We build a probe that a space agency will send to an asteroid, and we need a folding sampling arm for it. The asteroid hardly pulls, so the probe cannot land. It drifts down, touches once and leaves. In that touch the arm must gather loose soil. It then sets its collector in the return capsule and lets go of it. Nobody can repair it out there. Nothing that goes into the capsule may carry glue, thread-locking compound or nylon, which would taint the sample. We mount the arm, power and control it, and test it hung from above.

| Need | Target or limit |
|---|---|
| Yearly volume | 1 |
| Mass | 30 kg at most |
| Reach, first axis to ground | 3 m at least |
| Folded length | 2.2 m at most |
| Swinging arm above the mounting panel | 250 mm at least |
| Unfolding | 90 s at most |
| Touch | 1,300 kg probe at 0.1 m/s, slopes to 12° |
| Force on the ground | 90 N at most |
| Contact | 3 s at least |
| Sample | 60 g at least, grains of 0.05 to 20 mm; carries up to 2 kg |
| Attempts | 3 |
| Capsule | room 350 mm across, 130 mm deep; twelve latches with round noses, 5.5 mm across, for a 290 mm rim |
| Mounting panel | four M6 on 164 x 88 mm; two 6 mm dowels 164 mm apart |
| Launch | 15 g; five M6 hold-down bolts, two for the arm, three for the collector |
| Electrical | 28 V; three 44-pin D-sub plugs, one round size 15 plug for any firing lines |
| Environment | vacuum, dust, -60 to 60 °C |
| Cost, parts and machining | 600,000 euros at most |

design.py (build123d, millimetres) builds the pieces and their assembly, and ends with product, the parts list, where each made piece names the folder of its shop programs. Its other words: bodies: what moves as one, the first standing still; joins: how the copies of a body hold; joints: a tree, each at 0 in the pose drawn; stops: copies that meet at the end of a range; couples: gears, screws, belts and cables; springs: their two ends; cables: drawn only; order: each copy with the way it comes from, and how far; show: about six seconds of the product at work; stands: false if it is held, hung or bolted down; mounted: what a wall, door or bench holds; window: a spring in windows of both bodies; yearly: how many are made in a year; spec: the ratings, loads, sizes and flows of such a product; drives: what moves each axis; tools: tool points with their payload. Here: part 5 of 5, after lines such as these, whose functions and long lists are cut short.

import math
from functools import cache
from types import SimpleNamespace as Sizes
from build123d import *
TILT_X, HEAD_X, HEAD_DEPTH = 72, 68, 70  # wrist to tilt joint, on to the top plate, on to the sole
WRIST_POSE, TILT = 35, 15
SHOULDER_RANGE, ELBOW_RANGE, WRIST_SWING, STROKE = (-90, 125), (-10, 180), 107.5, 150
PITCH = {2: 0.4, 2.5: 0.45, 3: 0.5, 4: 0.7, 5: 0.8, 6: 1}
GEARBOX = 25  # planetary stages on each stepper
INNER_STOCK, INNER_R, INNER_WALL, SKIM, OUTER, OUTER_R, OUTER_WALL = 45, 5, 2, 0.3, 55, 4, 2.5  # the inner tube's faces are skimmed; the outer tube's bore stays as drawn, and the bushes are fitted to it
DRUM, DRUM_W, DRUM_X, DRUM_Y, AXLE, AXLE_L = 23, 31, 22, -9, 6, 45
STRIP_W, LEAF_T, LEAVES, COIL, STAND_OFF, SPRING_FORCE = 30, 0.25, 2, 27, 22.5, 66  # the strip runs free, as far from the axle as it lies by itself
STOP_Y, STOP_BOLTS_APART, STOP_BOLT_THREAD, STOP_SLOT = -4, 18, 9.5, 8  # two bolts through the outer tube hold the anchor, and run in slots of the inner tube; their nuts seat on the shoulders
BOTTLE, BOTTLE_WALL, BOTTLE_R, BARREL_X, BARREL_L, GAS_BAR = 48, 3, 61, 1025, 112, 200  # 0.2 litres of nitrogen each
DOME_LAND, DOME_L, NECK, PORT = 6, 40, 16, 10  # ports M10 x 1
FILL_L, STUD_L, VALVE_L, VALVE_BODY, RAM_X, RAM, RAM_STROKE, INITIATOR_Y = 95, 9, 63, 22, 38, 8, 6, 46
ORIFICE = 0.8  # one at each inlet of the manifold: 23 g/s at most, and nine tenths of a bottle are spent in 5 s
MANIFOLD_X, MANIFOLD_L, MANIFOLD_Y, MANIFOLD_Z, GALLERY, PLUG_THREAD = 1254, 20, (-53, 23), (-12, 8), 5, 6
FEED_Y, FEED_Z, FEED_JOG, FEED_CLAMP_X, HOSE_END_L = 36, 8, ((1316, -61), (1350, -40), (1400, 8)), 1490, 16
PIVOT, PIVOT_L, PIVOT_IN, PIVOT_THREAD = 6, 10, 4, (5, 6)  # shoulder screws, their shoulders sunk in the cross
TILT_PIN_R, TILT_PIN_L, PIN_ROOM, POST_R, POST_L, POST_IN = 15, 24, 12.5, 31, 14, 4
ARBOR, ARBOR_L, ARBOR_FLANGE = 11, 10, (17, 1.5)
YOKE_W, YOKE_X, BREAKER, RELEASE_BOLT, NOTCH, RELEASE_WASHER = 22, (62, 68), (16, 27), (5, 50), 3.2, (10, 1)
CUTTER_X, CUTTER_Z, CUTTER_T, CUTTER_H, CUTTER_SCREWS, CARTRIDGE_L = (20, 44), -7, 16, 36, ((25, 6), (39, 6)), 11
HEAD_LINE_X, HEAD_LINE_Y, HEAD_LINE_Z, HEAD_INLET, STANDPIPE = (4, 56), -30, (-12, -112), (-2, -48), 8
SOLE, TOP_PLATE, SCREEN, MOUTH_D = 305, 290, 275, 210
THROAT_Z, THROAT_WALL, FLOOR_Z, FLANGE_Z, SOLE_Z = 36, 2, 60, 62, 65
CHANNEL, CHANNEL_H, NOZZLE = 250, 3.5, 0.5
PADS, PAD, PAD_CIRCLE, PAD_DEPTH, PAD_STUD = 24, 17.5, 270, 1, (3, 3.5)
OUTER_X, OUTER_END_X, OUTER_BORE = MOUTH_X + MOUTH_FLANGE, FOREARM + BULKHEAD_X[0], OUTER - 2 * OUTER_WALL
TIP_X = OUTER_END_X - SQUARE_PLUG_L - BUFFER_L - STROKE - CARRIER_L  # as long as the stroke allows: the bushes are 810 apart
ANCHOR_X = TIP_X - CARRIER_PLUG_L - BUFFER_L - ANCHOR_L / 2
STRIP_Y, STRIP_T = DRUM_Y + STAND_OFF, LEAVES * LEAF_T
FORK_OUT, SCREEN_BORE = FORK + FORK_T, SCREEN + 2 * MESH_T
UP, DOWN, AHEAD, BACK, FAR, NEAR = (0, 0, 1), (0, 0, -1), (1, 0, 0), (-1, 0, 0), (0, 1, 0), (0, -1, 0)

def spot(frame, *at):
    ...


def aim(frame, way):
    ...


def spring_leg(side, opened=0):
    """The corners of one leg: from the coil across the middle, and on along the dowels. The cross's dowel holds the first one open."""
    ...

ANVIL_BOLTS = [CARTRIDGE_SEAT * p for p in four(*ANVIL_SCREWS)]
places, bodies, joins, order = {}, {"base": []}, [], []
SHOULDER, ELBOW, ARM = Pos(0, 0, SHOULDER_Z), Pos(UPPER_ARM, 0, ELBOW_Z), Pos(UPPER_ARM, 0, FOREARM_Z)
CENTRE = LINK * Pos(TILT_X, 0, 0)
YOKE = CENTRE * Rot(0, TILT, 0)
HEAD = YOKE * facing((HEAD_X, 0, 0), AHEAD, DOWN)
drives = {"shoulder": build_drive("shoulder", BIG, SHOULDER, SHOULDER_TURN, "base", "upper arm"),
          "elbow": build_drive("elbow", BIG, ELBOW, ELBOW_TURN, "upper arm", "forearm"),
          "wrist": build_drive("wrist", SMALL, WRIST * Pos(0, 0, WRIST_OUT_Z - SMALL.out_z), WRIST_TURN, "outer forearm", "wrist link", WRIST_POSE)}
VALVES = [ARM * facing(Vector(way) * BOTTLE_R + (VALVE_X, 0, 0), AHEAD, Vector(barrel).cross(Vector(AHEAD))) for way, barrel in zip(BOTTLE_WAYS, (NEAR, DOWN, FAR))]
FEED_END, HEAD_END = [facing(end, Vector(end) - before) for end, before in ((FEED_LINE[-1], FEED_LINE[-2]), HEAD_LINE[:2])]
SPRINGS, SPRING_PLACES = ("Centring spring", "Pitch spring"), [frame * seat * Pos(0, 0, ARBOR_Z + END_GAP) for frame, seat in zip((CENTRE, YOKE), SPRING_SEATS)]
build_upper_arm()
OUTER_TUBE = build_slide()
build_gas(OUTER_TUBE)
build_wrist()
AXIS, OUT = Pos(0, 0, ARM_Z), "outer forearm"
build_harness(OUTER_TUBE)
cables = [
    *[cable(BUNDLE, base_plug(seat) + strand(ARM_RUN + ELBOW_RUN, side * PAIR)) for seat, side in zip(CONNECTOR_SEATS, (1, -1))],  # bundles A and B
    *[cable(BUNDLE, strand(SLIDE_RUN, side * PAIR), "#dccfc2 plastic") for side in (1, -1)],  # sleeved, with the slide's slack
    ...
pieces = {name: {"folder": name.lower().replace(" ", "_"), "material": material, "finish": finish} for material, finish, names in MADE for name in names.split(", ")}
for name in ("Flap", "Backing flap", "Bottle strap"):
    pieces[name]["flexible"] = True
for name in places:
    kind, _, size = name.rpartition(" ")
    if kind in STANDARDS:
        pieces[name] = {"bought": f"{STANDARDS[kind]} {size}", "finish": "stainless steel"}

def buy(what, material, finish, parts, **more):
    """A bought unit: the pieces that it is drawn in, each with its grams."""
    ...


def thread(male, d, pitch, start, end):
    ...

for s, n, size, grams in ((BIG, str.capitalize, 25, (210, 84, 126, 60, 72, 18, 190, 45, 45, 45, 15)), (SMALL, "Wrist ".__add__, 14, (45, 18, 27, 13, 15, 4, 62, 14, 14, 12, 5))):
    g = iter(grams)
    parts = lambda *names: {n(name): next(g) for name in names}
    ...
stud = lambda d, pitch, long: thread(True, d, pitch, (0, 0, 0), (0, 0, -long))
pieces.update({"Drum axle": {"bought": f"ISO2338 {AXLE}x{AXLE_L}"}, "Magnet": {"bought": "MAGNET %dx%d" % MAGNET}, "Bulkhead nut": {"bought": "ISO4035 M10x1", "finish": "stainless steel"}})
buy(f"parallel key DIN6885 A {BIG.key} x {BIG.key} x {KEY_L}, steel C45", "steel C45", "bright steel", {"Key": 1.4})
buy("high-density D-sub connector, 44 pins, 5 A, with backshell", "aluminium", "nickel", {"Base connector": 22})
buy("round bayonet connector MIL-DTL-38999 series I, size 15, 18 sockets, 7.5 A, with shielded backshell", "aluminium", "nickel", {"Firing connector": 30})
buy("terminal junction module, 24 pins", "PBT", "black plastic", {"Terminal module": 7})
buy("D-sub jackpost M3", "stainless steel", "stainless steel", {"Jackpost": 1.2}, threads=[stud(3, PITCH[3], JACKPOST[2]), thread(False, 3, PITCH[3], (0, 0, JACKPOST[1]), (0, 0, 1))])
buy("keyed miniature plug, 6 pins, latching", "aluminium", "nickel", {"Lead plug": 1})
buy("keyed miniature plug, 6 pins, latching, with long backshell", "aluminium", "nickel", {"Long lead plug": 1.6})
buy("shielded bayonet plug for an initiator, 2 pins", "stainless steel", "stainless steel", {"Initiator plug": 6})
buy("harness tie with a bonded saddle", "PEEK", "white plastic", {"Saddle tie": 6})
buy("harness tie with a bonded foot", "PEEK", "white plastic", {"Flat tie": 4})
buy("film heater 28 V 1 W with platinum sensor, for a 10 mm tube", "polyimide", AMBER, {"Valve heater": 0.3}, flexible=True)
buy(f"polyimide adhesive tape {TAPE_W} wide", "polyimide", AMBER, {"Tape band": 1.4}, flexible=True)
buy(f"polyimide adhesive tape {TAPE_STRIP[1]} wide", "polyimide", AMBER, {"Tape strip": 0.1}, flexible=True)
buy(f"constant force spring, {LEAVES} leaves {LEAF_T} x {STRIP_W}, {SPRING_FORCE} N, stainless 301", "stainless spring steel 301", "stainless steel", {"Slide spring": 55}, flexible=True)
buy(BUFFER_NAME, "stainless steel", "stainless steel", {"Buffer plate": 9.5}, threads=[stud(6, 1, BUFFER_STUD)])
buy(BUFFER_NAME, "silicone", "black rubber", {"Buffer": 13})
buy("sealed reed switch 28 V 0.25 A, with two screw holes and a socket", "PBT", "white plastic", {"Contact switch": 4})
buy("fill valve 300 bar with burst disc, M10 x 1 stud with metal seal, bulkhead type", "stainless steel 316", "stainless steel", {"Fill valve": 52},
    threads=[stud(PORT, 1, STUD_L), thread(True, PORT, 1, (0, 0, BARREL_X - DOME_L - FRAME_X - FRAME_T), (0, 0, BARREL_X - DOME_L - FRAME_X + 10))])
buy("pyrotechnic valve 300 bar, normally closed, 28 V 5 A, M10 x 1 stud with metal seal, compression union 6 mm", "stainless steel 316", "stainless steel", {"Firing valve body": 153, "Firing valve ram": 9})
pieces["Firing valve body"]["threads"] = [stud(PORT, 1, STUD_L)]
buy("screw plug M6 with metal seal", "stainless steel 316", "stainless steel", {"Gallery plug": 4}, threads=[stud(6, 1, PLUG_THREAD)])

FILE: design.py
buy("pressure sensor 300 bar, 5 V, M6 stud with metal seal", "stainless steel 316", "#7a3d14 plastic", {"Pressure sensor": 35}, threads=[stud(6, 1, PLUG_THREAD)])
buy("compression union 6 mm on the end of a braided PTFE hose, 4 mm bore, 200 bar", "stainless steel 316", "stainless steel", {"Hose end": 14})
buy("weld-on compression union 6 mm, 300 bar", "stainless steel 316", "stainless steel", {"Feed union": 11})
buy("compression elbow 6 mm, 300 bar", "stainless steel 316", "stainless steel", {"Elbow union": 22})
for name, long, grams, engaged in (("Pivot screw", PIVOT_L, 5.5, PIVOT_THREAD[1]), ("Long pivot screw", PIVOT_L + ARBOR_L, 7.7, PIVOT_THREAD[1]), ("Stop bolt", OUTER, 16, STOP_BOLT_THREAD)):
    buy(f"shoulder screw 6 x {long}, M5, stainless", "stainless steel", "stainless steel", {name: grams}, threads=[stud(PIVOT_THREAD[0], PITCH[PIVOT_THREAD[0]], engaged)])
buy("hardened dowel pin 6 m6 x 16 with M4 pull thread, steel, ISO 8735", "hardened steel, 60 HRC", "ground steel", {"Stop pin": 2.9})
buy("hardened dowel pin 6 m6 x 30, steel, ISO 8734", "hardened steel, 60 HRC", "ground steel", {"Wrist stop": 6.6})
buy("flanged composite bush 6 x 8 x 4, flange 12, stainless back", "stainless steel strip with sintered bronze and PTFE lining", "stainless steel", {"Pivot bush": 1.1})
buy("shape-memory bolt breaker M5, 28 V 25 W, main and backup heater, with socket", "nickel titanium", "nickel", {"Bolt breaker": 28})
buy("notched bolt M5 x 50 for a bolt breaker, Ti-6Al-4V, parts at 10 kN", "titanium", "titanium", {"Release bolt": 5.2}, threads=[thread(True, 5, PITCH[5], (0, 0, 12 - RELEASE_BOLT[1]), (0, 0, -RELEASE_BOLT[1]))])
buy("split anvil for a tube cutter, 6 mm, with four M4 threads", "stainless steel", "stainless steel", {"Cutter anvil": 46},
    threads=[thread(False, 4, PITCH[4], spot(p, 0, 0, -FORK_OUT - CUTTER_T - HEAD_LINE_Y), spot(p, 0, 0, -CUTTER_T)) for p in ANVIL_BOLTS])
buy("pyrotechnic tube cutter 6 mm, 28 V 5 A", "stainless steel", "stainless steel", {"Tube cutter": 39, "Cutter cartridge": 10})
pieces["Cutter cartridge"]["finish"] = "#c8404a plastic"
buy("contact pad 17.5 mm, stainless hook and loop, M3 stud", "stainless steel", "stainless steel", {"Contact pad": 1.4}, threads=[stud(PAD_STUD[0], PITCH[PAD_STUD[0]], PAD_STUD[1])])
buy("sapphire witness plate 14 x 24 x 1, crimped in a holder with two screw holes", "sapphire", "white plastic", {"Witness plate": 2.8})
buy("sapphire witness plate 7 x 18 x 1, crimped in a holder with two screw holes", "sapphire", "white plastic", {"Rim witness plate": 1.6})
buy("woven wire cloth, 40 micron, 0.2 thick, stainless 316", "stainless steel 316", "stainless steel", {"Mesh": 35}, flexible=True)

joints, couples = [], []
for name, span in (("shoulder", SHOULDER_RANGE), ("elbow", ELBOW_RANGE), ("wrist", (-WRIST_SWING - WRIST_POSE, WRIST_SWING - WRIST_POSE))):
    d = drives[name]
    hinge = {"type": "hinge", "on": d.fixed, "axis": UP}
    joints += [{"name": name, **hinge, "moves": d.moving, "at": spot(d.on, 0, 0, d.sizes.top - d.sizes.width), "range": span},
               {"name": name + " input", **hinge, "moves": name + " input", "at": spot(d.on, 0, 0, 0)},
               {"name": name + " rotor", **hinge, "moves": name + " rotor", "at": spot(d.on, 0, 0, d.sizes.motor_z - 0.7 * d.sizes.motor_l)}]
    couples += [{"follows": name + " input", "drive": name, "ratio": -d.sizes.ratio, "between": [d.generator, d.cup], "unit": True},
                {"follows": name + " rotor", "drive": name + " input", "ratio": GEARBOX, "between": [d.rotor, d.output], "unit": True}]
joints += [
    {"name": "slide", "type": "slide", "on": "forearm", "moves": OUT, "at": spot(ARM, OUTER_X, 0, 0), "axis": BACK, "range": (0, STROKE)},
    {"name": "drum", "type": "hinge", "on": "forearm", "moves": "drum", "at": spot(ARM, TIP_X + DRUM_X, DRUM_Y, 0), "axis": UP},
    {"name": "head yaw", "type": "hinge", "on": "wrist link", "moves": "cross", "at": spot(CENTRE, 0, 0, 0), "axis": UP, "range": (-TILT, TILT)},
    {"name": "head pitch", "type": "hinge", "on": "cross", "moves": "head", "at": spot(CENTRE, 0, 0, 0), "axis": aim(CENTRE, NEAR), "range": (0, 2 * TILT)},
    *[{"name": f"valve {k + 1}", "type": "slide", "on": OUT, "moves": f"ram {k + 1}", "at": spot(v, 0, 0, RAM_X), "axis": aim(v, NEAR), "range": (0, RAM_STROKE), "holds_by": "load"} for k, v in enumerate(VALVES)]]
leg_at = lambda place, side, opened, r: spot(place * Rot(0, 0, min(0, side * opened)), r, *spring_leg(side)[-1][1:])  # where a spring's leg bears on its dowel

product = {
    "name": "Asteroid sampling arm", "yearly": 1, "pieces": pieces, "bodies": bodies, "joins": joins, "joints": joints, "couples": couples,
    # No brake: the steppers hold at full current while the head touches, move at half of it, and their detent holds the arm at rest
    "drives": [{"joint": name, "by": [d.case, d.rotor], "rated": d.sizes.rated, "peak": d.sizes.peak, "speed": d.sizes.speed, "brake": False} for name, d in drives.items()],
    "tools": [{"on": "Sole-1", "at": spot(HEAD, 0, 0, HEAD_DEPTH), "payload_kg": 2}],
    "stops": [{"joint": "slide", "at": 0, "between": ["Spring anchor-1", "Buffer-1"]}, {"joint": "slide", "at": STROKE, "between": ["Buffer-2", "Spring carrier-1"]},
              *[{"joint": "head yaw", "at": at, "between": ["Stop pin-1", "Wrist link-1"]} for at in (-TILT, TILT)],
              *[{"joint": "head pitch", "at": at, "between": ["Head yoke-1", "Stop pin-2"]} for at in (0, 2 * TILT)]],
    "springs": [{"copy": "Slide spring-1", "from": ["forearm", spot(ARM, TIP_X + DRUM_X + COIL / 2 - STAND_OFF, STRIP_Y, 0)], "to": [OUT, spot(ARM, ANCHOR_X, STRIP_Y, 0)]},
                *[{"copy": name + "-1", "from": ["cross", leg_at(place, -1, opened, TILT_PIN_R)], "to": [body, leg_at(place, 1, opened, POST_R)], "window": True}
                  for name, place, body, opened in zip(SPRINGS, SPRING_PLACES, ("wrist link", "head"), (0, TILT))]],
    "cables": cables, "order": order,
    "show": [{"move": {"shoulder": -35, "elbow": 150, "wrist": -100}, "seconds": 1.5},
             {"move": {"shoulder": 0, "elbow": 0, "wrist": -WRIST_POSE}, "seconds": 1.5},
             {"move": {"head pitch": TILT, "head yaw": 8, "slide": 120}, "seconds": 0.8},
             {"move": {"valve 1": RAM_STROKE}, "seconds": 0.3},
             {"move": {"head yaw": 0, "slide": 0}, "seconds": 0.7},
             {"move": {"shoulder": 45, "elbow": 120, "wrist": 55}, "seconds": 1.6}],
    "stands": False, "mounted": ["Shoulder bracket-1"],
    "spec": {"grams": 23000, "volts": 28,
             "loads": [{"in": "Bottle barrel-1", "bar": GAS_BAR}, {"on": "Sole-1", "newtons": SPRING_FORCE, "way": aim(HEAD, DOWN)}],
             "flows": [*[{"of": "nitrogen", "bar": GAS_BAR, "in": spot(v, 0, 0, -DOME_L), "out": spot(ARM * FEED_END, 0, 0, HOSE_END_L - 2), "bore": ORIFICE,
                          "open": {f"valve {k + 1}": RAM_STROKE}, "shut": {f"valve {k + 1}": 0}} for k, v in enumerate(VALVES)],  # from each bottle to the hose
                       {"of": "nitrogen", "bar": 2, "in": spot(YOKE * HEAD_END, 0, 0, HOSE_END_L - 2),
                        "out": spot(HEAD, MOUTH_D / 2 + THROAT_WALL + NOZZLE / 2, 0, HEAD_DEPTH - 1)}]}}
